A systems integrator builds exhibition cells, each for one exhibitor's stand. It needs a two-head gantry pick-and-place system that plays chess, one head for each colour. Visitors should see linear, gripping and rotary handling at work together. Stand crews can lift and plug in, but they cannot tension or readjust drives between shows.

Each head must reach all 64 squares while the other is parked, and must find its own 16 pieces within reach. A power cut must not drop a head onto the set. The integrator supplies a flat machine table, drilled and tapped to our drawing, with a guard that keeps hands out and a control cabinet below. Cables and most fixings come up through the table. The cell works indoors, at room temperature.

The maker builds special machines. It has machining, sheet-metal, welding, joinery, printing, painting, wiring and assembly shops, and suppliers for castings, mouldings, sections, gears, electronics, surface treatment and catalogue motion parts.

| Need | Target or limit |
|---|---|
| Volume | 25 a year |
| Moving one chess piece, from park back to park | 4 s at most |
| Payload at each head | 0.2 kg |
| Placing error on a square | 0.5 mm at most |
| Playing field | at least 200 mm across |
| Space on the table, with all movement | 1,100 wide x 750 deep x 600 mm high |
| Mass without the table | 50 kg at most |
| Motor supply | 72 V DC, 960 W, 27 A peak |
| Control supply | 24 V DC, 5 A, with IO-Link |
| Stop button or opened guard | category 1 to IEC 60204-1, at rest within 0.3 s |
| Power cut with a chess piece in the gripper | head stays up or rises |

The designer's answer:

**What a chess move asks of the axes**

1. *Field and pieces.* Squares of 27.5 mm give a field of 220 mm. Every piece has a 25 mm foot, so neighbours stand 2.5 mm apart. The king is the tallest, at 61.5 mm.

2. *Time.* I split a move into nine steps: three flights, four strokes and two jaw actions, adding up to 3.6 s. The hardest flight is the return from the far file, 309 mm in 0.5 s. That needs 4 x 0.309 / 0.5² = 4.9 m/s² and peaks at 1.24 m/s.

**Two players over one board**

3. *One beam with two slides, on two Y axes.* Two separate beams on the same rails would each need a parking place. One more 192 mm slide and its buffers lengthen the 502 mm profile to about 750 mm before end plates, which fills the depth limit. A single Y axis with a cantilevered beam would hang some 20 kg at 375 mm from one narrow rail, or 74 N m at rest. Two Y axes 750 mm apart avoid both.

4. *Reach.* X travel is 364 mm and Y travel 250 mm. The left gripper covers x = -213 to +151 mm, and the right one mirrors it. The outer files lie at ±96 mm. Buffers between the slides meet while the grippers are still about 20 mm apart.

5. *Beam height.* The beam passes over standing pieces. Risers 55 mm high put its underside at 137 mm. The king on the board reaches 127.5 mm, which leaves 9.5 mm.

6. *Beam stiffness.* The U-shaped X profile has about 0.55 x 10⁶ mm⁴. Two 3.9 kg heads (estimated) at mid-span bend it 77 x 750³ / (48 x 70,000 x 0.55 x 10⁶) = 0.02 mm. The 15 mm beam plate alone would sag 0.3 mm. In steel that plate would weigh 7 kg more and break the mass limit, so the structure is aluminium.

**Drives that nobody has to tension**

7. *Tubular linear motors on X and Y.* Belts need tensioning, and two heads need two belts. A screw with 10 mm lead would turn at 7,400 rpm, and each head would need its own. Both X motors share one 20 mm magnet rod.

| Axis | Needed in the planned moves | Available |
|---|---|---|
| Y | 27 kg x 1.65 m/s² = 45 N | 102 N, peak 510 N |
| X | 3.9 kg x 4.9 m/s² = 19 N | 51 N, peak 255 N |
| Z | about 6 N, with the spring's surplus | 15 N, peak 67 N |
| Turntable | 0.005 kg m², half of it the rotor's share through the gear, x 17.5 rad/s² = 0.09 N m | 0.6 N m |

8. *Guidance.* Each long axis has one size 12 ball rail against a milled shoulder, with two long blocks to a slide. The motor is drawn 0.3 mm clear of its rod at the wipers, so that the rail alone guides; on X, the rod's sag may use that up. The rod is screwed fast at one end and free to grow at the other. A magnetic scale on each Y axis lets its two drives keep the beam square.

**Up and down without falling**

9. *Stroke.* Raised fingertips stand at 148.5 mm. A carried piece then clears a standing king by 17 mm. Gripping a foot in its nest, 4 mm above its base, takes 79.5 mm, so Z has 80 mm.

10. *Power cut.* A brake would hold the head among the pieces. A magnetic constant-force spring of 11 N lifts it: the moving 0.9 kg (estimated) and a 50 g piece weigh 9.3 N.

**Fingers between neighbours**

11. *Grippers at 45 degrees to the beam.* Set square to the board, an open finger would hit the next foot. On the diagonal it passes with 2.4 mm. Fingers 58 mm long keep the case 1 mm above a gripped king.

12. *Jaw drive.* A 30:1 worm turns a right-and-left-hand spindle. The drive locks itself, so a piece stays held without power. For 30 N at the tips, each nut must pull 58 N, because the jaw's tilt adds friction. Two nuts on a 1 mm lead need 18.5 mN m before friction and about 46 with it. The motor then gives about 2.9 mN m of its rated 3. Holding 0.2 kg takes under 3 N; at a friction of 0.15 the tips hold 9 N.

**Sixteen pieces in reach**

13. *Turntables.* A fixed 4 x 4 rack would fit, but shows no rotation. A 192 mm plate carries eight pawns and eight officers, and brings each to the head. A 50:1 strain-wave gear without backlash drives it. It makes a quarter turn while the head flies in; a longer turn can start during the opponent's move.

**Cables**

14. A wide chain outside the left Y axis takes all moving cables to the beam. Two chains behind the beam serve the X slides, and one arches over each head. One connector on the table closes the fixed end. Grippers and turntables use the same controller board with IO-Link.

**Making 25 cells a year**

- Axis profiles: one aluminium extrusion, sawn to two lengths; rail seats and ends are milled.
- Plates, slides, clamps and gripper cases: milled aluminium 6061, anodised. Pockets have cutter radii, and fitted bores that share an axis are cut in one set-up.
- Rod holders and sleeves: turned from bar.
- Chain tray, stays and the platform's wall: laser-cut sheet, bent.
- Jaws: milled brass, which slides on hardened steel bars.
- Chess pieces: printed resin. Six moulds for 800 pieces a year would not pay their way.
- Bought: motors, rails, springs, gears, chains, connectors, buffers and screws.

**Order of assembly and service**

1. Screw each rail to its profile, run on the slides with their motors, push in the rod and fit the end plates.
2. Clamp both Y axes to the table, leaving the right one loose.
3. Fit risers, beam plate and X axis. Run the beam through its travel, then tighten the right axis.
4. Build grippers and Z axes on the bench. Each head stands on two dowels and four M4 screws, and comes off the same way once its two plugs are pulled and its Z chain is unscrewed.
5. Fit chains and lay cables.
6. Build the turntables, plugging each motor in before its housing closes. Screw down the platform and turntables and set out the pieces.

**Check against the brief**

| Target | Verdict |
|---|---|
| 25 a year | met; the extrusion may have to be ordered for more than one year |
| Move in 4 s | met by calculation, 3.6 s |
| Payload 0.2 kg | met by calculation |
| Placing 0.5 mm | to be tested; Y scales resolve 0.001 mm, X Hall probes about 0.05 mm; the error sum, with homing on rubber buffers, comes first |
| Field 200 mm | met, 220 mm |
| Reach of 64 squares and own pieces | met |
| Space | met: 966 wide, about 600 deep with movement, 533 mm high |
| Mass 50 kg | met by estimate, 45 kg |
| 72 V supply | met in the planned moves: at 17 N/A, Y takes 2.6 A and X 1.1 A, of 13 A; full-force runs use its peak current, so the drives need a common limit of 27 A |
| 24 V and IO-Link | met: grippers and turntables peak at 2 x 0.5 + 2 x 0.9 = 2.8 A, of 5 A |
| Stop in 0.3 s | met by calculation: Y reaches 2.2 m/s and brakes at 510 / 27 = 19 m/s², in 0.12 s; the safety relay belongs in the integrator's cabinet |
| Power cut | from rest, to be tested: 1.7 N of lift must beat friction. In mid-descent, not yet met: at 0.53 m/s and without friction, the head needs 0.95 x 0.53² / (2 x 1.7) = 0.08 m to stop and has 0.04 m, so the Z windings must be shorted too, as on X and Y, and their braking worked out |
| No tensioning | met; no belts |

Trade-offs I accept, and points still open:

- With the full 0.2 kg, the Z spring has only 0.2 N to spare, so that load may hang still, or sink if the moving part weighs over 20 g more than estimated. Open: weigh that part, and fit a stronger spring if it does.
- The long X rod can sag about 0.4 mm if its ends give no stiffness, and may lie lightly on a wiper. Open: the wipers need a wider bore, unless the screwed end proves stiff enough.
- The Z stroke has 0.5 mm to spare over a nest.
- The gripper motor has almost no reserve at 30 N.
- The buffers take only a slow overrun; the impact after a drive fault is still to be worked out. Software keeps the heads apart and the beam square.

design.py (build123d, millimetres) builds the pieces and their assembly, and ends with product, the parts list, where each made piece names the folder of its shop programs. Its other words: bodies: what moves as one, the first standing still; joins: how the copies of a body hold; joints: a tree, each at 0 in the pose drawn; stops: copies that meet at the end of a range; couples: gears, screws, belts and cables; cables: drawn only; order: each copy with the way it comes from, and how far; show: about six seconds of the product at work; stands: false if it is held, hung or bolted down; mounted: what a wall, door or bench holds; part_of: the larger machine; yearly: how many are made in a year; spec: the ratings, loads, sizes and flows of such a product; drives: what moves each axis; tools: tool points with their payload; tolerances: datums, sizes and fits that matter, by piece. Part 1 of 4:

FILE: design.py
"""Two-head linear-motor gantry that plays chess: two Y axes, one beam with two X slides, two Z axes, two grippers, two turntables."""
import math
from collections import defaultdict
from functools import cache

from build123d import *


# ---- Screws: ISO 4762 head, socket, coarse pitch, clearance hole, counterbore and its depth. All are set with medium threadlocker
HEAD_D = {2: 3.8, 2.5: 4.5, 3: 5.5, 4: 7, 5: 8.5, 6: 10, 8: 13}
SOCKET_AF = {2: 1.5, 2.5: 2, 3: 2.5, 4: 3, 5: 4, 6: 5, 8: 6}
PITCH = {2: 0.4, 2.5: 0.45, 3: 0.5, 4: 0.7, 5: 0.8, 6: 1, 8: 1.25, 10: 1.5}
CLEAR_D = {2: 2.2, 2.5: 2.9, 3: 3.4, 4: 4.5, 5: 5.5, 6: 6.6, 8: 9}
CBORE_D = {2.5: 5, 3: 6.5, 4: 8.5, 5: 9.5, 6: 11}
CBORE_H = {2.5: 2.5, 3: 3.3, 4: 4.4, 5: 5.4, 6: 6.5}
CSINK = 2.24  # ISO 10642: head over thread diameter
LEAD_IN, FINE_PITCH, WASHER_T = 0.4, 0.5, 1
PRESS_D, SLIP_D, BEARING_PRESS = {2: 2, 3: 2.98, 6: 5.98}, {2: 2.02, 3: 3.02, 4: 4.03, 6: 6.1}, 0.007  # holes for ISO 2338 dowels and h6 shafts; a journal ground to m5

# ---- Gantry axis. x runs along it, y across, z up from the profile's underside; the rail lies on the -y wall
AXIS_W, WALL_W, WALL_H, FLOOR_H, CHANNEL_R = 75, 15, 54, 14, 4
RAIL_Z, RAIL_END = 52, 8  # the rail lies in a rebate of its wall, against the shoulder, and runs on under the buffers
GROOVE_Z, GROOVE_H, GROOVE_DEEP = 5, 4, 3
SLOT_Z, SLOT_OPEN, SLOT_LIP, SLOT_W, SLOT_DEEP = 18, 6, 2, 10, 5.5  # T-slot for M4 slot nuts
ROD_D, ROD_Z, ROD_WALL, ROD_PLUG, POLE_PITCH, POLE_DISC = 20, 45, 0.5, 20, 20, 5
PLATE_T, PLATE_CHAMFER, RECESS_D, RECESS_H, SPIGOT_D = 15, 2, 44, 5, 26
PLATE_SCREWS = [(side * y, z) for side in (-1, 1) for y, z in ((31, 36), (27.5, 13.5))]
PLATE_SPARES = [(side * 19, z) for side in (-1, 1) for z in (23.5, 61)]
PLATE_DOWELS = [(side * 27, 25) for side in (-1, 1)]
PLATE_SIDE_Z, PLATE_SIDE_X = (11, 19, 26, 43, 59), 6.5
HOLDER_D, HOLDER_T, HOLDER_PCD, HOLDER_SPIGOT, HOLDER_WEB = 42, 6, 34, 5, 3
ROD_FIXED, ROD_LOOSE = 4, 8  # how far a rod reaches into the end plate where it is screwed, and into the one where it is free to grow
BUFFER_D, BUFFER_Y, BUFFER_Z, BUFFER_L, BUFFER_LONG_L, BUFFER_STUD = 17, 28.5, 69, 22, 30, 6
CLAMP_L, CLAMP_W, CLAMP_H, CLAMP_LIP = 25, 17, 8.5, 2.5
CLAMP_HEEL, CLAMP_RELIEF = 3, 0.5
# Miniature profile rails MGN12H and MGN9C: rail, holes, block, height over both, block's screw pattern (across, along) and thread depth. Sizes
MGN12 = dict(name="MGN12H", w=12, h=8, pitch=25, sunk=4.5, block_w=27, block_l=45.4, high=13, under=3, screws=(20, 20), thread=3.5)
MGN9 = dict(name="MGN9C", w=9, h=6.5, pitch=20, sunk=3.5, block_w=20, block_l=29, high=10, under=2, screws=(15, 10), thread=3)
RAIL_Y = (AXIS_W - WALL_W) / 2
RAIL_SHOULDER = -RAIL_Y - MGN12["w"] / 2
SLIDE_W, SLIDE_T, SLIDE_LIP, BLOCK_IN, BLOCK_SUNK, NOTCH_W = 95, 17, 2, 4, 4, 22
SLIDE_Z = RAIL_Z + MGN12["high"]
SLIDE_TOP = SLIDE_Z + SLIDE_T
STATOR_D, YOKE_T, WIPER_D, WIPER_L, WIPER_SEAT_D, WIPER_SEAT_L, SENSOR_L = 37, 1.5, 42, 8, 26, 6, 26
WIPER_GAP, PROBE_PITCH = 0.3, 6.7
SOCKET_IN, SOCKET_Z, SOCKET_L, SOCKET_D, BOSS_Z = 12, 52, 40, 20, 22  # swivelling M17 socket
PLUG_L, PLUG_LONG_L = 14, 58
MCLAMP_L, MCLAMP_W, MCLAMP_LOW, MCLAMP_LUG, MCLAMP_SLIT = 52, 43, 30, 22, 3.2
MCLAMP_SCREWS, MCLAMP_PINCH, MCLAMP_SUNK, MCLAMP_SEAT_R, MCLAMP_PLAY = (38, 33), (34, 25), 5, 5.5, 0.1

# ---- Y axes and beam
Y_SPACING, Y_TRAVEL, Y_SLIDE_L, Y_STATOR_L = 750, (-120, 130), 192, 204
Y_PROFILE_L = Y_SLIDE_L + Y_TRAVEL[1] - Y_TRAVEL[0] + 2 * BUFFER_LONG_L
Y_RAIL_L = Y_PROFILE_L - 2 * RAIL_END
BEAM_Y = PLATE_T + BUFFER_LONG_L - Y_TRAVEL[0] + Y_SLIDE_L / 2
Y_ROD_L = Y_PROFILE_L + ROD_FIXED + ROD_LOOSE
Y_CLAMPS = (182, 342)
TAPE_L, TAPE_W, TAPE_T, TAPE_Y, TAPE_Z = 290, 10, 1.5, 348, 40
READER_X, READER_SCREWS, READER_L, READER_W, READER_GAP, HANGER_T = 82, 18, 28, 17, 0.5, 8
RISER_W, RISER_L, RISER_H, RISER_SCREWS, RISER_TOP_SCREWS, RISER_DOWELS = 90, 112, 55, (48, 80), (70, 95), 40
POCKET_H, POCKET_DEEP, POCKET_R, POCKET_FRONT, POCKET_SIDE = 33, 4, 6, 52, 70
BUSH_D, BUSH_L, BUSH_SEAT, BUSH_POSITION = 9, 4, 2.1, 0.02  # centring bushing 9 h6 for M6, and the zone that its seats are bored within
BEAM_L, BEAM_T, BEAM_CLAMPS, SPARE_X, SPARE_IN = 838, 15, (-320, -195, 195, 320), 272, 5.5
EARTH_AT, LUG_T, LUG_L = (-375, 47.5), 0.8, 14
BEAM_Z = SLIDE_TOP + RISER_H + BEAM_T
BEAM_REAR = BEAM_Y + RISER_L / 2

# ---- X axis
X_PROFILE_L, X_SLIDE_L = 772, 152
X_TRAVEL = X_PROFILE_L - 2 * (X_SLIDE_L + BUFFER_L + BUFFER_LONG_L)  # long buffers between the slides, which meet while the grippers are still 20 apart
X_RAIL_L = X_PROFILE_L - 2 * RAIL_END
X_ROD_L = X_PROFILE_L + ROD_FIXED + ROD_LOOSE
X_PARK = X_PROFILE_L / 2 - BUFFER_L - X_SLIDE_L / 2
X_SPARES = [(-4, 0), (14, 0), (38, 0), *((x, y) for x in (0, 15, 30, 51) for y in (-RAIL_Y, RAIL_Y))]
X_SIDE_SPARES = (47, 54)
DECK_Z = BEAM_Z + SLIDE_TOP

# ---- Head. Its origin lies on the X slide's front upper edge, in the middle of the Z axis
HEAD_IN = 47  # from the slide's middle toward the middle of the beam
HEAD_X, HEAD_Y = X_PARK - HEAD_IN, BEAM_Y - SLIDE_W / 2
BRACKET_W, BRACKET_T, BRACKET_L, BRACKET_H, BRACKET_R, FOOT_SCREWS = 32, 12, 63, 140, 4, (18, 16)
COLUMN_T, COLUMN_Z, COLUMN_SCREWS = 8, (-12, 210), [(x, z) for x in (-10.5, 10.5) for z in (20.5, 81)]
Z_TRAVEL, Z_RAIL_L, Z_RAIL_Z, Z_BLOCKS, Z_BLOCK_SUNK = 80, 147, 57, (2.5, 31.7), 4.8
Z_RAIL_LIP, Z_RAIL_LIP_L, Z_BLOCK_LIP, Z_BLOCK_LIP_L = 1.2, 125, 2, 15  # the shoulders for rail and blocks
Z_SLIDE_W, Z_SLIDE_DEEP, Z_SLIDE_Z, Z_BORE_D, Z_FLOOR, Z_FRONT_SCREWS = 30, 32, (-10, 140), 24, 14, 24
Z_SLIDE_REAR = -COLUMN_T - MGN9["high"]
Z_SLIDE_FRONT = Z_SLIDE_REAR - Z_SLIDE_DEEP
Z_MOTOR_Y = Z_SLIDE_FRONT + 14.5
Z_STATOR_D, Z_STATOR_L, Z_STATOR_END, Z_COILS_L, Z_SENSOR_L, Z_AIR_GAP = 23, 202, 5, 40, 20, 0.5
Z_WINDING_L = 2 * Z_COILS_L + Z_SENSOR_L
Z_MAGNETS_L = Z_WINDING_L + Z_TRAVEL  # coils and Hall probes lie over magnets all along the stroke
Z_ROD_D, Z_POLE_PITCH, Z_ROD_PLUGS, Z_SPIGOT_D, Z_SPIGOT_L, Z_ROD_THREAD = 12, 10, (15, 7), 8, 7, 14
Z_ROD_L, Z_ROD_Z = Z_MAGNETS_L + sum(Z_ROD_PLUGS), Z_SLIDE_Z[0] + Z_FLOOR
Z_CLAMP_Z, Z_CLAMP_LIP, Z_CLAMP_HINGE, Z_CLAMP_PINCH = (145, 216), 6.5, 5, (167, 192)
Z_CLAMP_X, Z_CLAMP_SCREWS, Z_CLAMP_DOWELS = 9, (152, 180, 204), (160, 196)
Z_PLUG_D, Z_PLUG_L, Z_PLUG_OFF, BOOT_D, BOOT_L = 15, 45, 5, 7, 13
STOP_W, STOP_L, BUMPER_D, BUMPER_L = 9, 17, 10, 8
BUMPER_Z = (Z_SLIDE_Z[1] - STOP_W - Z_TRAVEL - BUMPER_D / 2, Z_SLIDE_Z[1] + BUMPER_D / 2)
SPRING_X, SPRING_Y, SPRING_D, SPRING_Z, SPRING_ROD_D, SPRING_ROD_L = 24.5, -29, 14, (24, 154), 8, 182
KEEPER_Z, KEEPER_H, KEEPER_NOSE, KEEPER_PINCH, SIDE_SCREWS = 103, 18, 16, 11.5, 9
SPRING_FOOT_L, SPRING_FOOT_W, SPRING_FOOT_H, SPRING_FOOT_SCREWS = 17.5, 22, 10, 14
ADAPTER_Z, ADAPTER_T, ADAPTER_H, ADAPTER_LEG, ADAPTER_SCREW_Z, ADAPTER_W, ADAPTER_L = 44, 6, 20, 8, 57, 63, 36
ADAPTER_DOWEL_Z = ADAPTER_Z + ADAPTER_T / 2
GRIPPER_X, GRIPPER_Y, GRIPPER_TURN, GRIPPER_SCREWS = 28, -66, 45, (-14, 2)

# ---- Cable chains: width, thickness, size over both runs, channel, screws across, screws from the end
Y_CHAIN = dict(w=90, t=21, span=179, channel=(64, 15), screws=74, end=12)
X_CHAIN = dict(w=42, t=20, span=175, channel=(24, 14), screws=33, end=18)
Z_CHAIN = dict(w=30, t=15, span=140, channel=(14, 9), screws=22, end=6)
MOTOR_CABLE_D, LINK_CABLE_D, INDEX_CABLE_D, EARTH_D, LEAD_D, HALL_LEAD_D = 6, 4, 3, 3, 0.8, 1.2
Y_CHAIN_X, Y_CHAIN_BEND, Y_CHAIN_ENDS, CONNECTOR_L, CONNECTOR_T = -489, 428, (200, 342), 26, 8
CONNECTOR_MOUNTS = [(20.5, side * Y_CHAIN["screws"] / 2, 0) for side in (-1, 1)]
SHELF_T, SHELF_FOOT, SHELF_Y, SHELF_SCREWS = 6, (-10, 16, -55), (11, 55), [(8, -45), (8, -22)]
TRAY_Z, TRAY_T, TRAY_X, TRAY_W, TRAY_FLANGE, TRAY_SCREWS = 170, 3, (-235, 300), 104, 33, (-210, -50, 110, 270)
TRAY_TABS, TRAY_TAB_H, TRAY_R = ((153, 168), (174, 205)), 12, 6
CLIPS, CLIP_Y, CLIP_T, CLIP_SADDLE, CLIP_WAYS = (-215, -65, 85, 235), 54.5, 3, (-26, -10), {LINK_CABLE_D: -14, MOTOR_CABLE_D: -21}
LANE_Y, X_CHAIN_BEND, X_CHAIN_FIXED = {-1: 397, 1: 346}, {-1: -3, 1: 287}, {-1: -216, 1: 40}  # left (-1) and right (1)
POST_W, POST_L, POST_FOOT_L, POST_FOOT_T, POST_RELIEF, POST_SCREWS, POST_TOP_SCREWS, ARM_T, ARM_SLOT = 16, 24, 40, 8, 2, (18, 30), 13, 8, 6
POST_X, POST_Y = {-1: -212, 1: 224}, BEAM_Y + RAIL_Y
POST_H = TRAY_Z + X_CHAIN["span"] - X_CHAIN["t"] - ARM_T - DECK_Z
Z_CHAIN_X, Z_CHAIN_RUN, Z_CHAIN_SCREW_Z, Z_CHAIN_OFF, TOOTH_L = 54, 105, 128, 2, 10
TAB_T, TAB_H, STAY_T, STAY_H = 5, 18, 4, 24
Z_CHAIN_REAR = Z_SLIDE_FRONT - TAB_T - Z_CHAIN["t"] + Z_CHAIN["span"]
STAY_Y = Z_CHAIN_REAR - Z_CHAIN["t"]

# ---- Gripper. Its origin lies in the middle of its top; the jaws run along x. All that is inside
GRIP_L, GRIP_W, GRIP_NOSE, GRIP_WALL, BODY_H, BAND_H, GUIDE_H = 38, 22, 6, 4, 44, 13.5, 13.5
COVER_T, BODY_FLOOR, BODY_ROOF, GRIP_SOCKET_Z, GRIP_SCREWS, ROOM_W, ROOM_R = 2, 2.5, 6, -17, (34, 17), 17, 1.6
BAND_ROOM, BAND_ROOM_W, GRIP_DOWEL_Y = 5.1, 17.4, 3.5
SPINDLE_Y, SPINDLE_Z, SPINDLE_D, SPINDLE_LEAD, JOURNAL_D, GRIP_BUSH_D, GRIP_FLANGE = -3.5, -BODY_H - BAND_H, 3, 1, 2, 4, 0.8
WORM_MODULE, WORM_D, WORM_L, WORM_RATIO, WORM_BACKLASH, WHEEL_W, WHEEL_BORE = 0.3, 3.6, 6, 30, 0.04, 3, 4
WORM_LEAD, WHEEL_D = math.pi * WORM_MODULE, WORM_MODULE * WORM_RATIO
WORM_Y = SPINDLE_Y + (WORM_D + WHEEL_D) / 2
BEARING_693, WORM_BEARING_Z = (3, 8, 3), -51.5
GRIP_MOTOR_D, GRIP_MOTOR_L, GRIP_SHAFT_D, GRIP_SHAFT_FLAT, GRIP_SHAFT_IN = 12, 30, 1.5, 0.5, 4.5
GRIP_PILOT_D, GRIP_PILOT_H, GRIP_THREAD, GRIP_THREAD_L = 12.5, 4, 10, 3  # M10 x 0.5 for the motor's nose
GRIP_MOTOR_Z = GRIP_PILOT_H - BODY_H
GRIP_MOTOR_NOSE = GRIP_MOTOR_Z - WORM_BEARING_Z - 2 * BEARING_693[2]
BAR_D, BAR_Y, BAR_Z = 4, 3.5, -66.5
JAW_T, JAW_TRAVEL, SLEEVE_W, SLEEVE_H, JAW_CLEAR, JAW_LIP, HORN_T, HORN_TOP = 5, 5, 6.8, 7.6, 0.4, 1, 3, 2.5
NUT_D, NUT_FLANGE, NUT_NECK, NUT_FLOAT = 6.5, 1, 4.6, 0.1
JAW_X = GRIP_L / 2 - GRIP_WALL  # outer face of an open jaw
SLEEVE_L = 2 * JAW_X - JAW_TRAVEL
GRIP_BOTTOM = SPINDLE_Z - GUIDE_H
FINGER_W, FINGER_T, FINGER_L, FINGER_CHAMFER, FINGER_SCREWS, FINGER_DROP, JAW_TAB = 9, 6, 58, 1.5, (3.5, 9), 0.5, 12.5
FINGER_PLAY, JAW_LIP_DROP = 0.06, 2.5  # the lips of a finger's channel end below the heads of the case's screws
FINGER_TEETH, FINGER_PITCH, FINGER_TOOTH, FINGER_VEE, FINGER_VEE_R = 3, 8, 1.5, 0.8, 3.5
COVER_SCREWS = [(x, z) for x in (-GRIP_L / 2 - GRIP_NOSE + 2.8, GRIP_L / 2 - 2.8) for z in (-3.5, -33)]
BOARD_W, BOARD_T, BOARD_R, BOARD_HOLES, SPACER_H = 28, 1.6, 4, [(-10.5, -10.5), (10.5, 10.5)], 1
THERMAL_PAD = (26, 16, 1.2)
BOARD_SUPPLY, BOARD_MOTOR, M8_PLUG_ON, M8_PLUG_L = (-8, 10), (10.5, -3), 5, 14
SH_W, SH_H, SH_PLUG_IN, SH_MATED, SH_OFF = 2.9, 4.25, 3, 6.3, 0.45  # JST SH header and plug, 1 mm pitch
GRIP_BOARD = (-GRIP_NOSE / 2, -BODY_H / 2)

# ---- Turntables and platform. The inside of the rotary module
TABLE_X, TABLE_Y, TABLE_TOP, TABLE_D, TABLE_T, NEST_DEEP, PAWN_R, OFFICER_R = 217, 141, 66, 192, 4, 1, 79, 47.5
MODULE_W, MODULE_R, MODULE_SCREWS, BASE_H, BASE_FLOOR, BASE_ROOM, MODULE_SOCKET_Z = 38, 2, 31, 18, 4.5, 30, 12.5
HOUSING_H, HOUSING_FLOOR, LID_H, LID_SPIGOT, GEAR_H = 19, 5, 4, 2, 17
MOTOR_D, MOTOR_BORE, MOTOR_H, MOTOR_Z, ROTOR_D = 30, 17, 9, 7, 16
WIRE_WAY_X, WIRE_WAY = -10.25, (4.5, 10.5)  # passes the stator's plug
BEARING_695, SHAFT_D, SHAFT_Z, SHAFT_FLAT, MAGNET = (5, 13, 4), 7, (11, 51), 2, (4, 2)
BEARING_SEAT = BEARING_695[1] + 0.03  # the lower outer ring is bonded in; the upper one floats, so that the lid lifts off
HUB_D, HUB_PCD, HUB_PILOT, GEAR_RATIO, GEAR_PILOT_D, GEAR_PILOT_H, GENERATOR_Z = 24, 16, 7, 50, 28, 1.5, 1.5
INDEX_AT, INDEX_L, INDEX_GAP, INDEX_EAR = (-10, 24), 30, 0.6, 6
GEAR_Z, INDEX_Z = BASE_H + HOUSING_H + LID_H, TABLE_TOP - TABLE_T - 3 - INDEX_GAP  # the switch's face lies under the head of an M3 screw
PLATFORM_W, PLATFORM_T, TOP_T, TOP_GAP, SQUARE, DOT_D = 225, 3, 10, 0.4, 27.5, 3
PLATFORM_SEAM, PLATFORM_SCREWS, PLATFORM_BAR_L, PLATFORM_BAR_T, PLATFORM_MOUNTS = 0.2, (20, 90), 210, 15, 100
PLATFORM_BAR_H = TABLE_TOP - TOP_T
TOP_SCREWS, TOP_GRIP = (PLATFORM_W - 2 * PLATFORM_T - PLATFORM_BAR_T, 144), 10
FOOT_D, FOOT_H, GRIP_AT = 25, 7, 4  # every chess piece has this foot; the fingertips come down to GRIP_AT over its base
OFFICERS = ("rook", "rook", "queen", "king", "bishop", "bishop", "knight", "knight")

UP, DOWN, RIGHT, LEFT, REAR, FRONT = (0, 0, 1), (0, 0, -1), (1, 0, 0), (-1, 0, 0), (0, 1, 0), (0, -1, 0)
C, LO, HI = Align.CENTER, Align.MIN, Align.MAX
CUT = Mode.SUBTRACT
SIDES = (-1, 1)


# ---- Features, used inside a BuildPart. Points lie on the face, and "out" is that face's normal
def grid(dx, dy, z, x=0, y=0):
    return [(x + i * dx / 2, y + j * dy / 2, z) for i in SIDES for j in SIDES]


def ring(radius, count, z, start=0):
    return [(radius * math.cos(a), radius * math.sin(a), z) for a in (math.radians(start + 360 * k / count) for k in range(count))]


def sunk(points, out, depth):
    return [Vector(p) - Vector(out) * depth for p in points]


def on(points, out):
    return Locations(*[Plane(p, z_dir=out) for p in points])


def block(x, y, z, mode=Mode.ADD):
    with Locations((min(x), min(y), min(z))):
        Box(abs(x[1] - x[0]), abs(y[1] - y[0]), abs(z[1] - z[0]), align=LO, mode=mode)


def boss(points, out, d, height):
    with on(points, out):
        Cylinder(d / 2, height, align=(C, C, LO))


def drill(points, out, d, depth):
    with on(points, out):
        Cylinder(d / 2, depth, align=(C, C, HI), mode=CUT)


def bevel(points, out, d, size):
    with on(points, out):
        Cone(d / 2, d / 2 + size, size, align=(C, C, HI), mode=CUT)


def seat(points, out, d, depth):
    """A fitted bore with its lead-in."""
    drill(points, out, d, depth)
    bevel(points, out, d, LEAD_IN)


def dowel_hole(points, out, d, depth):
    """A blind reamed hole; its core hole goes on for 2 mm."""
    seat(points, out, d, depth)
    drill(points, out, round(d - 0.2, 1), depth + 2)


def tap(points, out, m, depth):
    """A blind thread; its core hole goes on for two pitches."""
    drill(points, out, m, depth)
    drill(points, out, m - PITCH[m], depth + 2 * PITCH[m])


def counterbore(points, out, m, depth, head=None):
    drill(points, out, CLEAR_D[m], depth)
    drill(points, out, CBORE_D[m], head or CBORE_H[m])


def countersink(points, out, m, depth):
    drill(points, out, CLEAR_D[m], depth)
    bevel(points, out, CLEAR_D[m], (CSINK * m - CLEAR_D[m]) / 2)


def half_section(points, smooth=False):
    """A sketch to revolve about z, through (radius, z); a smooth one is closed along the axis."""
    with BuildSketch(Plane.XZ) as sketch:
        with BuildLine():
            if smooth:
                Spline(*points)
                Polyline(points[-1], (0, points[-1][1]), (0, points[0][1]), points[0])
            else:
                Polyline(*points, close=True)
        make_face()
    return sketch.sketch


def rail_holes(guide, length):
    count = int((length - guide["pitch"] / 2) // guide["pitch"]) + 1
    return [(k - (count - 1) / 2) * guide["pitch"] for k in range(count)]


def block_places(slide_l):
    return [side * (slide_l / 2 - BLOCK_IN - MGN12["block_l"] / 2) for side in SIDES]


def block_screws(slide_l, y, z):
    across, along = MGN12["screws"]
    return [p for x in block_places(slide_l) for p in grid(along, across, z, x, y)]


def z_block_screws(y):
    across, along = MGN9["screws"]
    return [(i * across / 2, y, z + j * along / 2) for z in Z_BLOCKS for i in SIDES for j in SIDES]


def z_rail_screws(y):
    return [(0, y, Z_RAIL_Z + z) for z in rail_holes(MGN9, Z_RAIL_L)]


def holder_screws(x):
    return [(x, y, ROD_Z + z) for y, z, _ in ring(HOLDER_PCD / 2, 3, 0, 90)]


def post_screws(side):
    """Along the X slide, whose +x end carries the motor socket."""
    return [abs(POST_X[side]) + x - X_PARK for x in POST_SCREWS]


def pair(at, pitch):
    return [at - pitch / 2, at + pitch / 2]


# ---- Gantry axes
def profile_section():
    edge = AXIS_W / 2
    with BuildSketch(Plane.YZ) as section:
        Rectangle(AXIS_W, WALL_H, align=(C, LO))
        with Locations((0, FLOOR_H)):
            RectangleRounded(AXIS_W - 2 * WALL_W, WALL_H, CHANNEL_R, align=(C, LO), mode=CUT)
        with Locations((RAIL_SHOULDER, RAIL_Z)):
            Rectangle(WALL_W, WALL_H, align=LO, mode=CUT)
        for side in SIDES:
            with Locations((side * edge, GROOVE_Z)):
                RectangleRounded(2 * GROOVE_DEEP, GROOVE_H, 0.4, align=(C, LO), mode=CUT)
            with Locations((side * edge, SLOT_Z)):
                Rectangle(2 * SLOT_LIP + 1, SLOT_OPEN, mode=CUT)
            with Locations((side * (edge - (SLOT_LIP + SLOT_DEEP) / 2), SLOT_Z)):
                RectangleRounded(SLOT_DEEP - SLOT_LIP, SLOT_W, 0.5, mode=CUT)
    return section.sketch


def profile(length, rail_l):
    with BuildPart() as part:
        extrude(profile_section(), length / 2, both=True)
        tap([(x, -RAIL_Y, RAIL_Z) for x in rail_holes(MGN12, rail_l)], UP, 3, 7.5)
        for side in SIDES:
            tap([(side * length / 2, y, z) for y, z in PLATE_SCREWS], (side, 0, 0), 5, 12)
            seat([(side * length / 2, y, z) for y, z in PLATE_DOWELS], (side, 0, 0), SLIP_D[3], 6)
    return part.part


@cache
def make_y_profile():
    return profile(Y_PROFILE_L, Y_RAIL_L)


@cache
def make_x_profile():
    return profile(X_PROFILE_L, X_RAIL_L)


@cache
def make_end_plate():
    """x = 0 bears on the profile. The rod's flange is sunk in that face, which leaves the buffers their stroke."""
    with BuildPart() as part:
        block((0, PLATE_T), pair(0, AXIS_W), (0, AXIS_W))
        chamfer(part.edges().filter_by(Axis.X).group_by(Axis.Z)[-1], PLATE_CHAMFER)
        drill([(PLATE_T, 0, ROD_Z)], RIGHT, RECESS_D, RECESS_H)
        drill([(0, 0, ROD_Z)], LEFT, HOLDER_D + 1, HOLDER_T)
        seat([(HOLDER_T, 0, ROD_Z)], LEFT, SPIGOT_D, PLATE_T)
        dowel_hole([(0, y, z) for y, z in PLATE_DOWELS], LEFT, PRESS_D[3], 6.5)
        drill(holder_screws(PLATE_T), RIGHT, CLEAR_D[4], PLATE_T)
        counterbore([(PLATE_T, y, z) for y, z in PLATE_SCREWS], RIGHT, 5, PLATE_T)
        drill([(PLATE_T, side * BUFFER_Y, BUFFER_Z) for side in SIDES], RIGHT, 4, PLATE_T)
        drill([(PLATE_T, y, z) for y, z in PLATE_SPARES], RIGHT, 3, PLATE_T)
        for side in SIDES:
            tap([(PLATE_SIDE_X, side * AXIS_W / 2, z) for z in PLATE_SIDE_Z], (0, side, 0), 3, 4)
    return part.part


@cache
def make_rod_sleeve():
    """Takes the rod's loose end. The spigot (+z) sits in the end plate."""
    rim, spigot, bore, c = HOLDER_D / 2, SPIGOT_D / 2 - 0.02, ROD_D / 2, LEAD_IN
    with BuildPart() as part:
        revolve(half_section([(rim, 0), (spigot, 0), (spigot, HOLDER_SPIGOT - c), (spigot - c, HOLDER_SPIGOT), (bore, HOLDER_SPIGOT),
                              (bore, c - HOLDER_T), (bore + c, -HOLDER_T), (rim - c, -HOLDER_T), (rim, c - HOLDER_T)]), Axis.Z)
        drill(ring(HOLDER_PCD / 2, 3, 0), UP, 4, HOLDER_T)
    return part.part


@cache
def make_rod_holder():
    """Takes the rod's fixed end: the sleeve, with a web that the rod is screwed to."""
    with BuildPart() as part:
        add(make_rod_sleeve())
        with Locations((0, 0, ROD_FIXED - HOLDER_T)):
            add(make_sleeve(CLEAR_D[8], ROD_D, HOLDER_WEB))
    return part.part


@cache
def make_clamp_block():
    """y = 0 is the profile's side. It stands on its heel, so that the screw draws the lip down in the profile's groove."""
    with BuildPart() as part:
        block(pair(0, CLAMP_L), (-CLAMP_W, -0.2), (CLAMP_RELIEF, CLAMP_H))
        block(pair(0, CLAMP_L), (-CLAMP_W, CLAMP_HEEL - CLAMP_W), (0, CLAMP_H))
        block(pair(0, CLAMP_L), (-1, CLAMP_LIP), (GROOVE_Z, CLAMP_H))
        countersink([(0, -CLAMP_W / 2, CLAMP_H)], UP, 5, CLAMP_H)
    return part.part


def slide(length):
    """The blocks lie against the lip on either side, so that one piece serves left and right; the motor clamp fits between the walls of its seat."""
    with BuildPart() as part:
        with BuildSketch(Plane.XY.offset(-SLIDE_LIP)):
            Rectangle(length, SLIDE_W)
            with Locations((length / 2, 0)):
                SlotOverall(2 * SOCKET_IN + NOTCH_W, NOTCH_W, mode=CUT)
        extrude(amount=SLIDE_LIP + SLIDE_T)
        block(pair(0, length), pair(0, 2 * RAIL_Y + MGN12["block_w"]), (-SLIDE_LIP, 0), CUT)
        with BuildSketch():
            RectangleRounded(MCLAMP_L + 2 * MCLAMP_SEAT_R, MCLAMP_W + MCLAMP_PLAY, MCLAMP_SEAT_R)
        extrude(amount=MCLAMP_SUNK, mode=CUT)
        for side in SIDES:
            counterbore(block_screws(length, side * RAIL_Y, SLIDE_T), UP, 3, SLIDE_T, BLOCK_SUNK)
        counterbore(grid(*MCLAMP_SCREWS, SLIDE_T), UP, 4, SLIDE_T)
        tap([(-length / 2, side * BUFFER_Y, SLIDE_T / 2) for side in SIDES], LEFT, 4, 7.5)
    return part.part


@cache
def make_y_slide():
    with BuildPart() as part:
        add(slide(Y_SLIDE_L))
        mounts = grid(*RISER_SCREWS[::-1], SLIDE_T)
        drill(mounts, UP, 6, SLIDE_T)
        seat(mounts, UP, BUSH_D, BUSH_SEAT)
        for side in SIDES:
            tap([(x, side * SLIDE_W / 2, SLIDE_T / 2) for x in pair(READER_X, READER_SCREWS)], (0, side, 0), 3, 6.5)
    return part.part


@cache
def make_x_slide():
    with BuildPart() as part:
        add(slide(X_SLIDE_L))
        posts = [(x, side * RAIL_Y, SLIDE_T) for x in {*post_screws(-1), *post_screws(1)} for side in SIDES]
        drill(grid(*FOOT_SCREWS, SLIDE_T, -HEAD_IN) + posts + [(x, y, SLIDE_T) for x, y in X_SPARES], UP, 4, SLIDE_T)
        seat([(x, 0, SLIDE_T) for x in pair(-HEAD_IN, FOOT_SCREWS[0])], UP, PRESS_D[3], SLIDE_T)
        for side in SIDES:
            tap([(x, side * SLIDE_W / 2, SLIDE_T / 2) for x in X_SIDE_SPARES], (0, side, 0), 3, 6.5)
    return part.part


@cache
def make_motor_clamp():
    """Grips the stator under a slide; the origin lies on the motor's axis."""
    top, half, lug = SLIDE_Z + MCLAMP_SUNK - ROD_Z, MCLAMP_W / 2, MCLAMP_LUG / 2
    with BuildPart() as part:
        with BuildSketch(Plane.YZ) as section:
            Polygon((half, top), (-half, top), (-half, -9), (-lug, -19.5), (-lug, -MCLAMP_LOW), (lug, -MCLAMP_LOW), (lug, -19.5), (half, -9), align=None)
            fillet(section.vertices().group_by(Axis.Y)[1], 5.2)
        extrude(amount=MCLAMP_L / 2, both=True)
        seat([(MCLAMP_L / 2, 0, 0)], RIGHT, STATOR_D, MCLAMP_L)
        block(pair(0, MCLAMP_L), pair(0, MCLAMP_SLIT), (-MCLAMP_LOW, 0), CUT)
        tap(grid(*MCLAMP_SCREWS, top), UP, 4, 8)
        pinch = [(x, -lug, -MCLAMP_PINCH[1]) for x in pair(0, MCLAMP_PINCH[0])]
        drill(pinch, FRONT, 4, MCLAMP_LUG)
        drill(pinch, FRONT, CLEAR_D[4], lug)
    return part.part


@cache
def make_reader_hanger():
    """Hangs the scale's read head from the side of a Y slide; y = 0 bears on the slide."""
    low = TAPE_Z + TAPE_W / 2
    with BuildPart() as part:
        block(pair(0, READER_L), (-HANGER_T, 0), (low, SLIDE_TOP))
        counterbore([(x, -HANGER_T, SLIDE_Z + SLIDE_T / 2) for x in pair(0, READER_SCREWS)], FRONT, 3, HANGER_T)
        tap([(x, -HANGER_T / 2, low) for x in pair(0, READER_SCREWS)], DOWN, 3, 7)
    return part.part


@cache
def make_riser():
    with BuildPart() as part:
        Box(RISER_W, RISER_L, RISER_H, align=(C, C, LO))
        for out, reach, width in ((FRONT, RISER_L, POCKET_FRONT), (LEFT, RISER_W, POCKET_SIDE), (RIGHT, RISER_W, POCKET_SIDE)):
            with BuildSketch(Plane(Vector(out) * reach / 2 + Vector(0, 0, RISER_H / 2), x_dir=UP, z_dir=out)):
                RectangleRounded(POCKET_H, width, POCKET_R)
            extrude(amount=-POCKET_DEEP, mode=CUT)
        counterbore(grid(*RISER_SCREWS, RISER_H), UP, 6, RISER_H, 15.5)
        seat(grid(*RISER_SCREWS, 0), DOWN, BUSH_D, BUSH_SEAT)
        tap(grid(*RISER_TOP_SCREWS, RISER_H), UP, 5, 12)
        dowels = [(0, y, RISER_H) for y in pair(0, RISER_DOWELS)]
        seat(dowels, UP, PRESS_D[6], 11)
        drill(dowels, UP, 5.8, 13)
    return part.part


def beam_clamp_screws(z):
    return [(x, side * (AXIS_W + CLAMP_W) / 2, z) for x in BEAM_CLAMPS for side in SIDES]


def shelf_screws(z):
    return [(x - BEAM_L / 2, y + RISER_L / 2, z) for x, y in SHELF_SCREWS]


def spare_screws(z):
    return [(side * SPARE_X, SPARE_IN - RISER_L / 2, z) for side in SIDES]


@cache
def make_beam_plate():
    """z = 0 is its top, on which the X axis stands. The play of its dowels lets each riser square itself to its rail."""
    with BuildPart() as part:
        Box(BEAM_L, RISER_L, BEAM_T, align=(C, C, HI))
        for x in pair(0, Y_SPACING):
            counterbore(grid(*RISER_TOP_SCREWS, 0, x), UP, 5, BEAM_T)
            drill([(x, y, 0) for y in pair(0, RISER_DOWELS)], UP, SLIP_D[6], BEAM_T)
        drill(beam_clamp_screws(0) + shelf_screws(0) + spare_screws(0) + [(*EARTH_AT, 0)], UP, 5, BEAM_T)
        tap([(x, RISER_L / 2, -BEAM_T / 2) for x in TRAY_SCREWS], REAR, 4, 9)
    return part.part


# ---- Chain carriers
@cache
def make_chain_shelf():
    """Carries the Y chain's moving end; the origin is the beam plate's left rear corner."""
    x0, x1, y0 = SHELF_FOOT
    lane = Y_CHAIN_X + BEAM_L / 2
    far = lane - Y_CHAIN["w"] / 2 - 2
    with BuildPart() as part:
        with BuildSketch() as outline:
            Polygon((x0, y0), (x1, y0), (x1, SHELF_Y[1]), (far, SHELF_Y[1]), (far, SHELF_Y[0]), (x0, SHELF_Y[0]), align=None)
            fillet(outline.vertices(), 3)
        extrude(amount=SHELF_T)
        countersink([(x, y, SHELF_T) for x, y in SHELF_SCREWS], UP, 5, SHELF_T)
        drill([(x, Y_CHAIN_ENDS[1] + Y_CHAIN["end"] - BEAM_REAR, SHELF_T) for x in pair(lane, Y_CHAIN["screws"])], UP, 4, SHELF_T)
    return part.part


def bent_strip(corners, thickness, plane):
    """The section of a strip along the corners of its middle line, bent with an inner radius of one thickness."""
    with BuildSketch(plane) as sketch:
        with BuildLine():
            FilletPolyline(*corners, radius=1.5 * thickness)
        trace(line_width=thickness)
    return sketch.sketch


@cache
def make_chain_tray():
    """Both X chains roll on z = 0; y = 0 bears on the beam plate's rear edge."""
    t = TRAY_T
    with BuildPart() as part:
        extrude(bent_strip([(t / 2, -TRAY_FLANGE), (t / 2, -t / 2), (TRAY_W, -t / 2)], t, Plane.YZ.offset(TRAY_X[0])), TRAY_X[1] - TRAY_X[0], dir=RIGHT)
        fillet(part.edges().filter_by(Axis.Z).group_by(Axis.Y)[-1], TRAY_R)
        for x0, x1 in TRAY_TABS:
            up = TRAY_W + 2.5 * t
            extrude(bent_strip([(TRAY_W - t, -t / 2), (up, -t / 2), (up, TRAY_TAB_H)], t, Plane.YZ.offset(x0)), x1 - x0, dir=RIGHT)
        drill([(x, t, BEAM_Z - BEAM_T / 2 - TRAY_Z) for x in TRAY_SCREWS], REAR, CLEAR_D[4], t)
        drill([(X_CHAIN_FIXED[side] + X_CHAIN["end"], y - BEAM_REAR, 0) for side in SIDES for y in pair(LANE_Y[side], X_CHAIN["screws"])], UP, 3, t)
        drill([(x, CLIP_Y, 0) for x in CLIPS], UP, 3, t)
    return part.part


@cache
def make_chain_post():
    """Its underside is relieved where it overhangs a buffer."""
    half = POST_W / 2
    with BuildPart() as part:
        with BuildSketch(Plane.XZ) as side:
            Polygon((-half, POST_RELIEF), (half - 4, POST_RELIEF), (half - 2, 0), (POST_FOOT_L - half + 4, 0), (POST_FOOT_L - half + 4, POST_FOOT_T),
                    (half, POST_FOOT_T), (half, POST_H), (-half, POST_H), align=None)
            fillet(side.vertices().sort_by_distance((half, POST_FOOT_T))[0], 5.5)
            fillet(side.vertices().sort_by_distance((half - 4, POST_RELIEF))[0], 5.5)
        extrude(amount=POST_L / 2, both=True)
        drill([(x, 0, POST_FOOT_T) for x in POST_SCREWS], UP, CLEAR_D[4], POST_FOOT_T)
        tap([(0, y, POST_H) for y in pair(0, POST_TOP_SCREWS)], UP, 4, 10)
    return part.part


def chain_arm(side):
    lane = LANE_Y[side] - POST_Y
    length, slot = lane + X_CHAIN["w"] / 2 + POST_L / 2, (POST_L / 2 + 3, lane - X_CHAIN["w"] / 2 - 2)
    with BuildPart() as part:
        with BuildSketch():
            with Locations((0, -POST_L / 2)):
                RectangleRounded(POST_W, length, 2, align=(C, LO))
            with Locations((0, sum(slot) / 2)):
                SlotOverall(slot[1] - slot[0], ARM_SLOT, rotation=90, mode=CUT)
        extrude(amount=ARM_T)
        drill([(0, y, ARM_T) for y in pair(0, POST_TOP_SCREWS)], UP, CLEAR_D[4], ARM_T)
        drill([(0, y, ARM_T) for y in pair(lane, X_CHAIN["screws"])], UP, 3, ARM_T)
    return part.part


@cache
def make_long_arm():
    return chain_arm(-1)


@cache
def make_short_arm():
    return chain_arm(1)


@cache
def make_chain_tab():
    """Takes the Z chain's moving end. It is turned end for end on the right head, whose chain then hangs a little lower."""
    mounts = pair(0, Z_FRONT_SCREWS)
    with BuildPart() as part:
        with BuildSketch():
            with Locations((Z_SLIDE_W / 2 + 1, Z_CHAIN_OFF)):
                RectangleRounded(Z_CHAIN_X + Z_CHAIN["w"] / 2 + Z_SLIDE_W / 2 + 1, TAB_H, 1, align=(HI, C))
        extrude(amount=TAB_T)
        countersink([(x, 0, TAB_T) for x in mounts], UP, 3, TAB_T)
        drill([(x, Z_CHAIN_OFF, TAB_T) for x in pair(-Z_CHAIN_X, Z_CHAIN["screws"])], UP, 3, TAB_T)
    return part.part


@cache
def make_chain_stay():
    """Takes the Z chain's fixed end, from the head bracket's outer side; turned over for the right head."""
    t, x = STAY_T, -BRACKET_W / 2
    with BuildPart() as part:
        corners = [(x - t / 2, 0), (x - t / 2, STAY_Y - t / 2), (-Z_CHAIN_X - Z_CHAIN["w"] / 2 - 1, STAY_Y - t / 2)]
        extrude(bent_strip(corners, t, Plane.XY.offset(Z_CHAIN_OFF - STAY_H / 2)), STAY_H, dir=UP)
        drill([(x, BRACKET_T / 2, z) for z in pair(0, SIDE_SCREWS)], RIGHT, CLEAR_D[3], t)
        drill([(x, STAY_Y, Z_CHAIN_OFF) for x in pair(-Z_CHAIN_X, Z_CHAIN["screws"])], REAR, 3, t)
    return part.part


# ---- Z axis
@cache
def make_head_bracket():
    half, mid = BRACKET_W / 2, SLIDE_W / 2
    with BuildPart() as part:
        with BuildSketch(Plane.YZ) as side:
            Rectangle(BRACKET_L, BRACKET_T, align=LO)
            Rectangle(BRACKET_T, BRACKET_H, align=LO)
            fillet(side.vertices().sort_by_distance((BRACKET_T, BRACKET_T))[0], BRACKET_R)
        extrude(amount=half, both=True)
        drill(grid(*FOOT_SCREWS, BRACKET_T, y=mid), UP, CLEAR_D[4], BRACKET_T)
        seat([(x, mid, 0) for x in pair(0, FOOT_SCREWS[0])], DOWN, SLIP_D[3], BRACKET_T)
        drill([(x, BRACKET_T, z) for x, z in COLUMN_SCREWS], REAR, CLEAR_D[4], BRACKET_T)
        for side in SIDES:
            tap([(side * half, BRACKET_T / 2, z) for z in pair(KEEPER_Z, SIDE_SCREWS) + pair(Z_CHAIN_SCREW_Z, SIDE_SCREWS)], (side, 0, 0), 3, 9)
    return part.part


def z_clamp_holes(y, heights):
    return [(Z_CLAMP_X, y, z) for z in heights]


@cache
def make_z_column():
    """Carries the guide blocks against their shoulders, and the motor on two dowels. Each end of the slot holds a bumper."""
    with BuildPart() as part:
        with BuildSketch(Plane.XZ):
            with Locations((0, COLUMN_Z[0])):
                Rectangle(BRACKET_W, COLUMN_Z[1] - COLUMN_Z[0], align=(C, LO))
            with Locations((0, sum(BUMPER_Z) / 2)):
                SlotCenterToCenter(BUMPER_Z[1] - BUMPER_Z[0], BUMPER_D + 0.1, rotation=90, mode=CUT)
        extrude(amount=COLUMN_T)
        for z in Z_BLOCKS:
            block((MGN9["block_w"] / 2, BRACKET_W / 2), (-COLUMN_T - Z_BLOCK_LIP, -COLUMN_T), pair(z, Z_BLOCK_LIP_L))
        counterbore(z_block_screws(0), REAR, 3, COLUMN_T, Z_BLOCK_SUNK)
        drill([(x, 0, z) for x, z in COLUMN_SCREWS], REAR, 4, COLUMN_T)
        counterbore(z_clamp_holes(0, Z_CLAMP_SCREWS), REAR, 4, COLUMN_T)
        seat(z_clamp_holes(-COLUMN_T, Z_CLAMP_DOWELS), FRONT, PRESS_D[3], COLUMN_T)
    return part.part


Z_PINCH_Y = -COLUMN_T - Z_CLAMP_HINGE - 5.5


@cache
def make_z_motor_clamp():
    """Two cheeks that reach past the stator's middle; screws across the slit draw them together."""
    half, (z0, z1) = BRACKET_W / 2, Z_CLAMP_Z
    with BuildPart() as part:
        block((-half, half), (Z_MOTOR_Y - Z_CLAMP_LIP, -COLUMN_T), Z_CLAMP_Z)
        chamfer(part.edges().filter_by(Axis.Z).group_by(Axis.Y)[0], 3)
        seat([(0, Z_MOTOR_Y, z1)], UP, Z_STATOR_D, z1 - z0)
        block(pair(0, MCLAMP_SLIT), (Z_MOTOR_Y, -COLUMN_T - Z_CLAMP_HINGE), Z_CLAMP_Z, CUT)
        tap(z_clamp_holes(-COLUMN_T, Z_CLAMP_SCREWS), REAR, 4, 8)
        dowel_hole(z_clamp_holes(-COLUMN_T, Z_CLAMP_DOWELS), REAR, SLIP_D[3], 4.5)
        pinch = [(-half, Z_PINCH_Y, z) for z in Z_CLAMP_PINCH]
        drill(pinch, LEFT, 4, BRACKET_W)
        counterbore(pinch, LEFT, 4, half)
    return part.part


def z_front_holes(y, z):
    return [(x, y, z) for x in pair(0, Z_FRONT_SCREWS)]


@cache
def make_z_slide():
    """Slides over the stator's lower end. The rail lies against its lip, the rod's spigot sits in its floor, and its lug runs between the bumpers."""
    half, (z0, z1) = Z_SLIDE_W / 2, Z_SLIDE_Z
    with BuildPart() as part:
        block((-half, half), (Z_SLIDE_FRONT, Z_SLIDE_REAR), Z_SLIDE_Z)
        block((MGN9["w"] / 2, half), (Z_SLIDE_REAR, Z_SLIDE_REAR + Z_RAIL_LIP), (z0, z0 + Z_RAIL_LIP_L))
        block(pair(0, STOP_W), (Z_SLIDE_REAR, Z_SLIDE_REAR + STOP_L), (z1 - STOP_W, z1))
        seat([(0, Z_MOTOR_Y, z1)], UP, Z_BORE_D, z1 - Z_ROD_Z)
        drill([(0, Z_MOTOR_Y, z0)], DOWN, CBORE_D[6], CBORE_H[6])
        drill([(0, Z_MOTOR_Y, z0)], DOWN, Z_SPIGOT_D, Z_FLOOR)
        lowest, *others = z_rail_screws(Z_SLIDE_REAR)
        tap([lowest], REAR, 3, 6.5)
        drill(others, REAR, 3, Z_SLIDE_REAR - Z_MOTOR_Y - Z_ROD_D / 2)
        tap(z_front_holes(Z_SLIDE_FRONT, ADAPTER_SCREW_Z) + z_front_holes(Z_SLIDE_FRONT, Z_CHAIN_SCREW_Z), FRONT, 3, 6.5)
        dowel_hole(z_front_holes(Z_SLIDE_FRONT, ADAPTER_DOWEL_Z), FRONT, PRESS_D[3], 5.5)
        for side in SIDES:
            tap([(side * half, y, z0 + SPRING_FOOT_H / 2) for y in pair(SPRING_Y, SPRING_FOOT_SCREWS)], (side, 0, 0), 3, 6.6)
    return part.part


KEEPER_W = 2 * (SPRING_X - BRACKET_W / 2)


@cache
def make_spring_keeper():
    """Slit clamp for the magnetic spring's tube, which lies on the origin."""
    half = KEEPER_W / 2
    with BuildPart() as part:
        block((-half, half), (-KEEPER_NOSE, BRACKET_T - SPRING_Y), pair(0, KEEPER_H))
        seat([(0, 0, KEEPER_H / 2)], UP, SPRING_D, KEEPER_H)
        block(pair(0, MCLAMP_SLIT), (-KEEPER_NOSE, 0), pair(0, KEEPER_H), CUT)
        drill([(half, BRACKET_T / 2 - SPRING_Y, z) for z in pair(0, SIDE_SCREWS)], RIGHT, CLEAR_D[3], KEEPER_W)
        drill([(half, -KEEPER_PINCH, 0)], RIGHT, 3, KEEPER_W)
        drill([(half, -KEEPER_PINCH, 0)], RIGHT, CLEAR_D[3], half)
    return part.part


@cache
def make_spring_foot():
    """Joins the spring's rod, on the origin, to the Z slide's inner side."""
    x = Z_SLIDE_W / 2 - SPRING_X
    with BuildPart() as part:
        block((x, x + SPRING_FOOT_L), pair(0, SPRING_FOOT_W), (-SPRING_FOOT_H, 0))
        drill([(0, 0, 0)], UP, CLEAR_D[4], SPRING_FOOT_H)
        counterbore([(x + SPRING_FOOT_L, y, -SPRING_FOOT_H / 2) for y in pair(0, SPRING_FOOT_SCREWS)], RIGHT, 3, SPRING_FOOT_L)
    return part.part


def gripper_screws(z):
    turn = math.radians(GRIPPER_TURN)
    return [(GRIPPER_X + x * math.cos(turn), GRIPPER_Y + x * math.sin(turn), z) for x in GRIPPER_SCREWS]


@cache
def make_left_adapter():
    """An angle whose cut corner is parallel to the gripper's side."""
    x0, x1, front = -Z_SLIDE_W / 2, ADAPTER_W - Z_SLIDE_W / 2, Z_SLIDE_FRONT - ADAPTER_L
    with BuildPart() as part:
        with BuildSketch(Plane.XY.offset(ADAPTER_Z)) as plan:
            with Locations((x0, front)):
                Rectangle(ADAPTER_W, ADAPTER_L, align=LO)
            chamfer(plan.vertices().sort_by_distance((x1, front))[0], ADAPTER_L - ADAPTER_LEG - 2)
        extrude(amount=ADAPTER_T)
        block((x0 - 1, x1), (Z_SLIDE_FRONT - ADAPTER_LEG, Z_SLIDE_FRONT), (ADAPTER_Z, ADAPTER_Z + ADAPTER_H))
        block((x0 - 1, x0), (front, Z_SLIDE_FRONT), (ADAPTER_Z, ADAPTER_Z + ADAPTER_T))
        counterbore(z_front_holes(Z_SLIDE_FRONT - ADAPTER_LEG, ADAPTER_SCREW_Z), FRONT, 3, ADAPTER_LEG)
        seat(z_front_holes(Z_SLIDE_FRONT, ADAPTER_DOWEL_Z), REAR, SLIP_D[3], 6.5)
        countersink(gripper_screws(ADAPTER_Z + ADAPTER_T), UP, 3, ADAPTER_T)
    return part.part


@cache
def make_right_adapter():
    with BuildPart() as part:
        add(make_left_adapter())
        mirror(about=Plane.YZ, mode=Mode.REPLACE)
    return part.part


# ---- Gripper
BODY_X = (-GRIP_L / 2 - GRIP_NOSE, GRIP_L / 2)


def grip_board_screws(y):
    return [(GRIP_BOARD[0] + u, y, GRIP_BOARD[1] - v) for u, v in BOARD_HOLES]


def grip_dowels(z):
    return [(x, GRIP_DOWEL_Y, z) for x in pair(0, GRIP_SCREWS[0])]


@cache
def make_gripper_body():
    """Houses the motor and the controller board behind a side cover."""
    face = GRIP_W / 2 - COVER_T
    with BuildPart() as part:
        block(BODY_X, pair(0, GRIP_W), (-BODY_H, 0))
        block(BODY_X, (face, GRIP_W), (BODY_ROOF - BODY_H, 0), CUT)
        with BuildSketch(Plane.XZ.offset(-face)):
            with Locations(GRIP_BOARD):
                RectangleRounded(GRIP_L + GRIP_NOSE - 2 * GRIP_WALL - 2, BODY_H - 2 * BODY_ROOF, 3.5)
        extrude(amount=GRIP_W - COVER_T - BODY_FLOOR, mode=CUT)
        seat([(0, WORM_Y, -BODY_H)], DOWN, GRIP_PILOT_D, BODY_ROOF)
        tap(grid(*GRIP_SCREWS, -BODY_H), DOWN, 2, 4)
        drill([(x, 0, 0) for x in GRIPPER_SCREWS], UP, 3, BODY_ROOF)
        drill(grip_board_screws(-GRIP_W / 2), FRONT, 2, BODY_FLOOR)
        tap([(x, face, z) for x, z in COVER_SCREWS], REAR, 2, 5)
        drill([(BODY_X[0], 0, GRIP_SOCKET_Z)], LEFT, 8, GRIP_WALL + 1)  # M8 x 1 for the socket
    return part.part


@cache
def make_gripper_cover():
    with BuildPart() as part:
        with BuildSketch():
            with Locations((BODY_X[0], 0)):
                Rectangle(GRIP_L + GRIP_NOSE, BODY_H - BODY_ROOF - 0.3, align=LO)
        extrude(amount=COVER_T)
        countersink([(x, -z, COVER_T) for x, z in COVER_SCREWS], UP, 2, COVER_T)
    return part.part


def gear_case(z0, z1, room_w, room_h):
    """Band and guide meet on the spindle's axis, on two dowels, and each holds one half of its bushes."""
    with BuildPart() as part:
        block(pair(0, GRIP_L), pair(0, GRIP_W), (z0, z1))
        with BuildSketch(Plane.XY.offset(SPINDLE_Z)):
            RectangleRounded(2 * JAW_X, room_w, ROOM_R)
        extrude(amount=room_h, mode=CUT)
        drill([(GRIP_L / 2, SPINDLE_Y, SPINDLE_Z)], RIGHT, GRIP_BUSH_D, GRIP_L)
        drill(grid(*GRIP_SCREWS, z1), UP, CLEAR_D[2], z1 - z0)
    return part.part

@cache
def make_gripper_band():
    """Its pilot centres the body. The worm's bearings stand on a lip, and the motor's nose is screwed down on them."""
    top, outside, core = [(0, WORM_Y, GRIP_MOTOR_Z)], BEARING_693[1], GRIP_THREAD - FINE_PITCH
    with BuildPart() as part:
        add(gear_case(SPINDLE_Z, -BODY_H, BAND_ROOM_W, BAND_ROOM))
        boss(top, DOWN, GRIP_PILOT_D - 0.04, GRIP_PILOT_H)
        drill(top, UP, GRIP_THREAD, GRIP_THREAD_L + FINE_PITCH)
        drill(top, UP, core, GRIP_THREAD_L + 3 * FINE_PITCH)
        with on(sunk(top, UP, GRIP_THREAD_L + 3 * FINE_PITCH), UP):
            Cone(outside / 2, core / 2, 0.3 * (core - outside), align=(C, C, HI), mode=CUT)
        drill(top, UP, outside, GRIP_MOTOR_Z - WORM_BEARING_Z)
        drill(top, UP, outside - 1.5, GRIP_PILOT_H + BAND_H)
        dowel_hole(grip_dowels(SPINDLE_Z), DOWN, SLIP_D[2], 3.5)
    return part.part


@cache
def make_gripper_guide():
    """Its end walls stop the jaws, and its side walls keep them upright. The bars are bonded into holes that are reamed in line through both walls."""
    with BuildPart() as part:
        add(gear_case(GRIP_BOTTOM, SPINDLE_Z, ROOM_W, -GUIDE_H))
        seat([(GRIP_L / 2, y, BAR_Z) for y in (-BAR_Y, BAR_Y)], RIGHT, SLIP_D[BAR_D], GRIP_L)
        dowel_hole(grip_dowels(SPINDLE_Z), UP, PRESS_D[2], 3.2)
    return part.part


def jaw(nut_y):
    """Drawn open, at the +x end. A long sleeve runs on a bar of its own, past the other jaw's; the horn over it forks round a spindle nut,
    and the tab under it takes a finger in a channel."""
    inner, wall, fork, foot, top = JAW_X - JAW_T, ROOM_W / 2 - 0.02, NUT_NECK + 2 * NUT_FLOAT, GRIP_BOTTOM - JAW_TAB, SPINDLE_Z + HORN_TOP
    (near, far), (low, high) = pair(BAR_Y, SLEEVE_W), pair(BAR_Z, SLEEVE_H + 2 * JAW_CLEAR)
    with BuildPart() as part:
        with BuildSketch(Plane.YZ.offset(JAW_X)):
            with Locations((BAR_Y, BAR_Z)):
                RectangleRounded(SLEEVE_W, SLEEVE_H, ROOM_R)
        extrude(amount=SLEEVE_L, dir=LEFT)
        with BuildSketch(Plane.YZ.offset(inner)) as tab:
            Polygon((far, foot), (far, BAR_Z), (near, BAR_Z), (near, low), (-far, low), (-far, foot), align=None)
            fillet(tab.vertices().sort_by_distance((near, low))[0], ROOM_R)
        extrude(amount=JAW_T, dir=RIGHT)
        with BuildSketch(Plane.YZ.offset(inner)) as horn:
            Polygon((far, BAR_Z), (wall, high), (wall, top), (-wall, top), (-wall, high), (near, high), (near, BAR_Z), align=None)
            fillet(horn.vertices().sort_by_distance((near, high))[0], ROOM_R)
            with Locations((nut_y, top)):
                SlotCenterToCenter(2 * HORN_TOP, fork, rotation=90, mode=CUT)
        extrude(amount=HORN_T, dir=RIGHT)
        for side in SIDES:
            block((JAW_X, JAW_X + JAW_LIP), (side * (FINGER_W + FINGER_PLAY) / 2, side * far), (foot, GRIP_BOTTOM - JAW_LIP_DROP))
        seat([(JAW_X, BAR_Y, BAR_Z)], RIGHT, SLIP_D[BAR_D], SLEEVE_L)
        bevel([(JAW_X - SLEEVE_L, BAR_Y, BAR_Z)], LEFT, SLIP_D[BAR_D], LEAD_IN)
        drill([(JAW_X, 0, GRIP_BOTTOM - z) for z in FINGER_SCREWS], RIGHT, 2.5, JAW_T)
    return part.part


@cache
def make_first_jaw():
    return jaw(-SPINDLE_Y)


@cache
def make_second_jaw():
    return jaw(SPINDLE_Y)


@cache
def make_finger():
    """x = 0 bears on the jaw; the teeth have a vee that centres a chess piece's foot."""
    tip = -FINGER_L - FINGER_DROP
    with BuildPart() as part:
        block((0, FINGER_T), pair(0, FINGER_W), (tip, -FINGER_DROP))
        chamfer(part.edges().filter_by(Axis.Z).group_by(Axis.X)[-1], FINGER_CHAMFER)
        with BuildSketch(*[Plane.XY.offset(tip + k * FINGER_PITCH) for k in range(FINGER_TEETH)]) as tooth:
            Polygon((1, -FINGER_W / 2), (1, FINGER_W / 2), (-FINGER_TOOTH, FINGER_W / 2), (FINGER_VEE - FINGER_TOOTH, 0), (-FINGER_TOOTH, -FINGER_W / 2), align=None)
            fillet(tooth.vertices().sort_by_distance((0, 0))[0], FINGER_VEE_R)
        extrude(amount=FINGER_PITCH / 2)
        counterbore([(FINGER_T, 0, -z) for z in FINGER_SCREWS], RIGHT, 2.5, FINGER_T)
    return part.part


@cache
def make_controller_board():
    with BuildPart() as part:
        with BuildSketch():
            RectangleRounded(BOARD_W, BOARD_W, BOARD_R)
            with Locations(*BOARD_HOLES):
                Circle(CLEAR_D[2] / 2, mode=CUT)
        extrude(amount=BOARD_T)
    return part.part


# ---- Turntable and platform
def module_slice(height, hole):
    with BuildPart() as part:
        with BuildSketch():
            RectangleRounded(MODULE_W, MODULE_W, MODULE_R)
        extrude(amount=height)
        drill(grid(MODULE_SCREWS, MODULE_SCREWS, height), UP, hole, height)
    return part.part


@cache
def make_module_base():
    """Holds the controller board; the corner threads take the module's screws from above and the table's from below."""
    with BuildPart() as part:
        add(module_slice(BASE_H, 3))
        with BuildSketch(Plane.XY.offset(BASE_FLOOR)):
            RectangleRounded(BASE_ROOM, BASE_ROOM, 5.5)
        extrude(amount=BASE_H, mode=CUT)
        drill([(x, y, BASE_FLOOR) for x, y in BOARD_HOLES], UP, 2, BASE_FLOOR)
        drill([(0, MODULE_W / 2, MODULE_SOCKET_Z)], REAR, 8, (MODULE_W - BASE_ROOM) / 2)  # M8 x 1 for the socket
    return part.part


@cache
def make_module_housing():
    _, outside, width = BEARING_695
    with BuildPart() as part:
        add(module_slice(HOUSING_H, CLEAR_D[3]))
        seat([(0, 0, HOUSING_H)], UP, MOTOR_D, HOUSING_H - MOTOR_Z)
        drill([(0, 0, MOTOR_Z)], UP, MOTOR_D - 3, MOTOR_Z - HOUSING_FLOOR)
        seat([(0, 0, HOUSING_FLOOR)], UP, BEARING_SEAT, width)
        drill([(0, 0, HOUSING_FLOOR)], UP, outside - 2, HOUSING_FLOOR)
        with BuildSketch():
            with Locations((WIRE_WAY_X, 0)):
                RectangleRounded(*WIRE_WAY, 1.5)
        extrude(amount=HOUSING_FLOOR, mode=CUT)
    return part.part
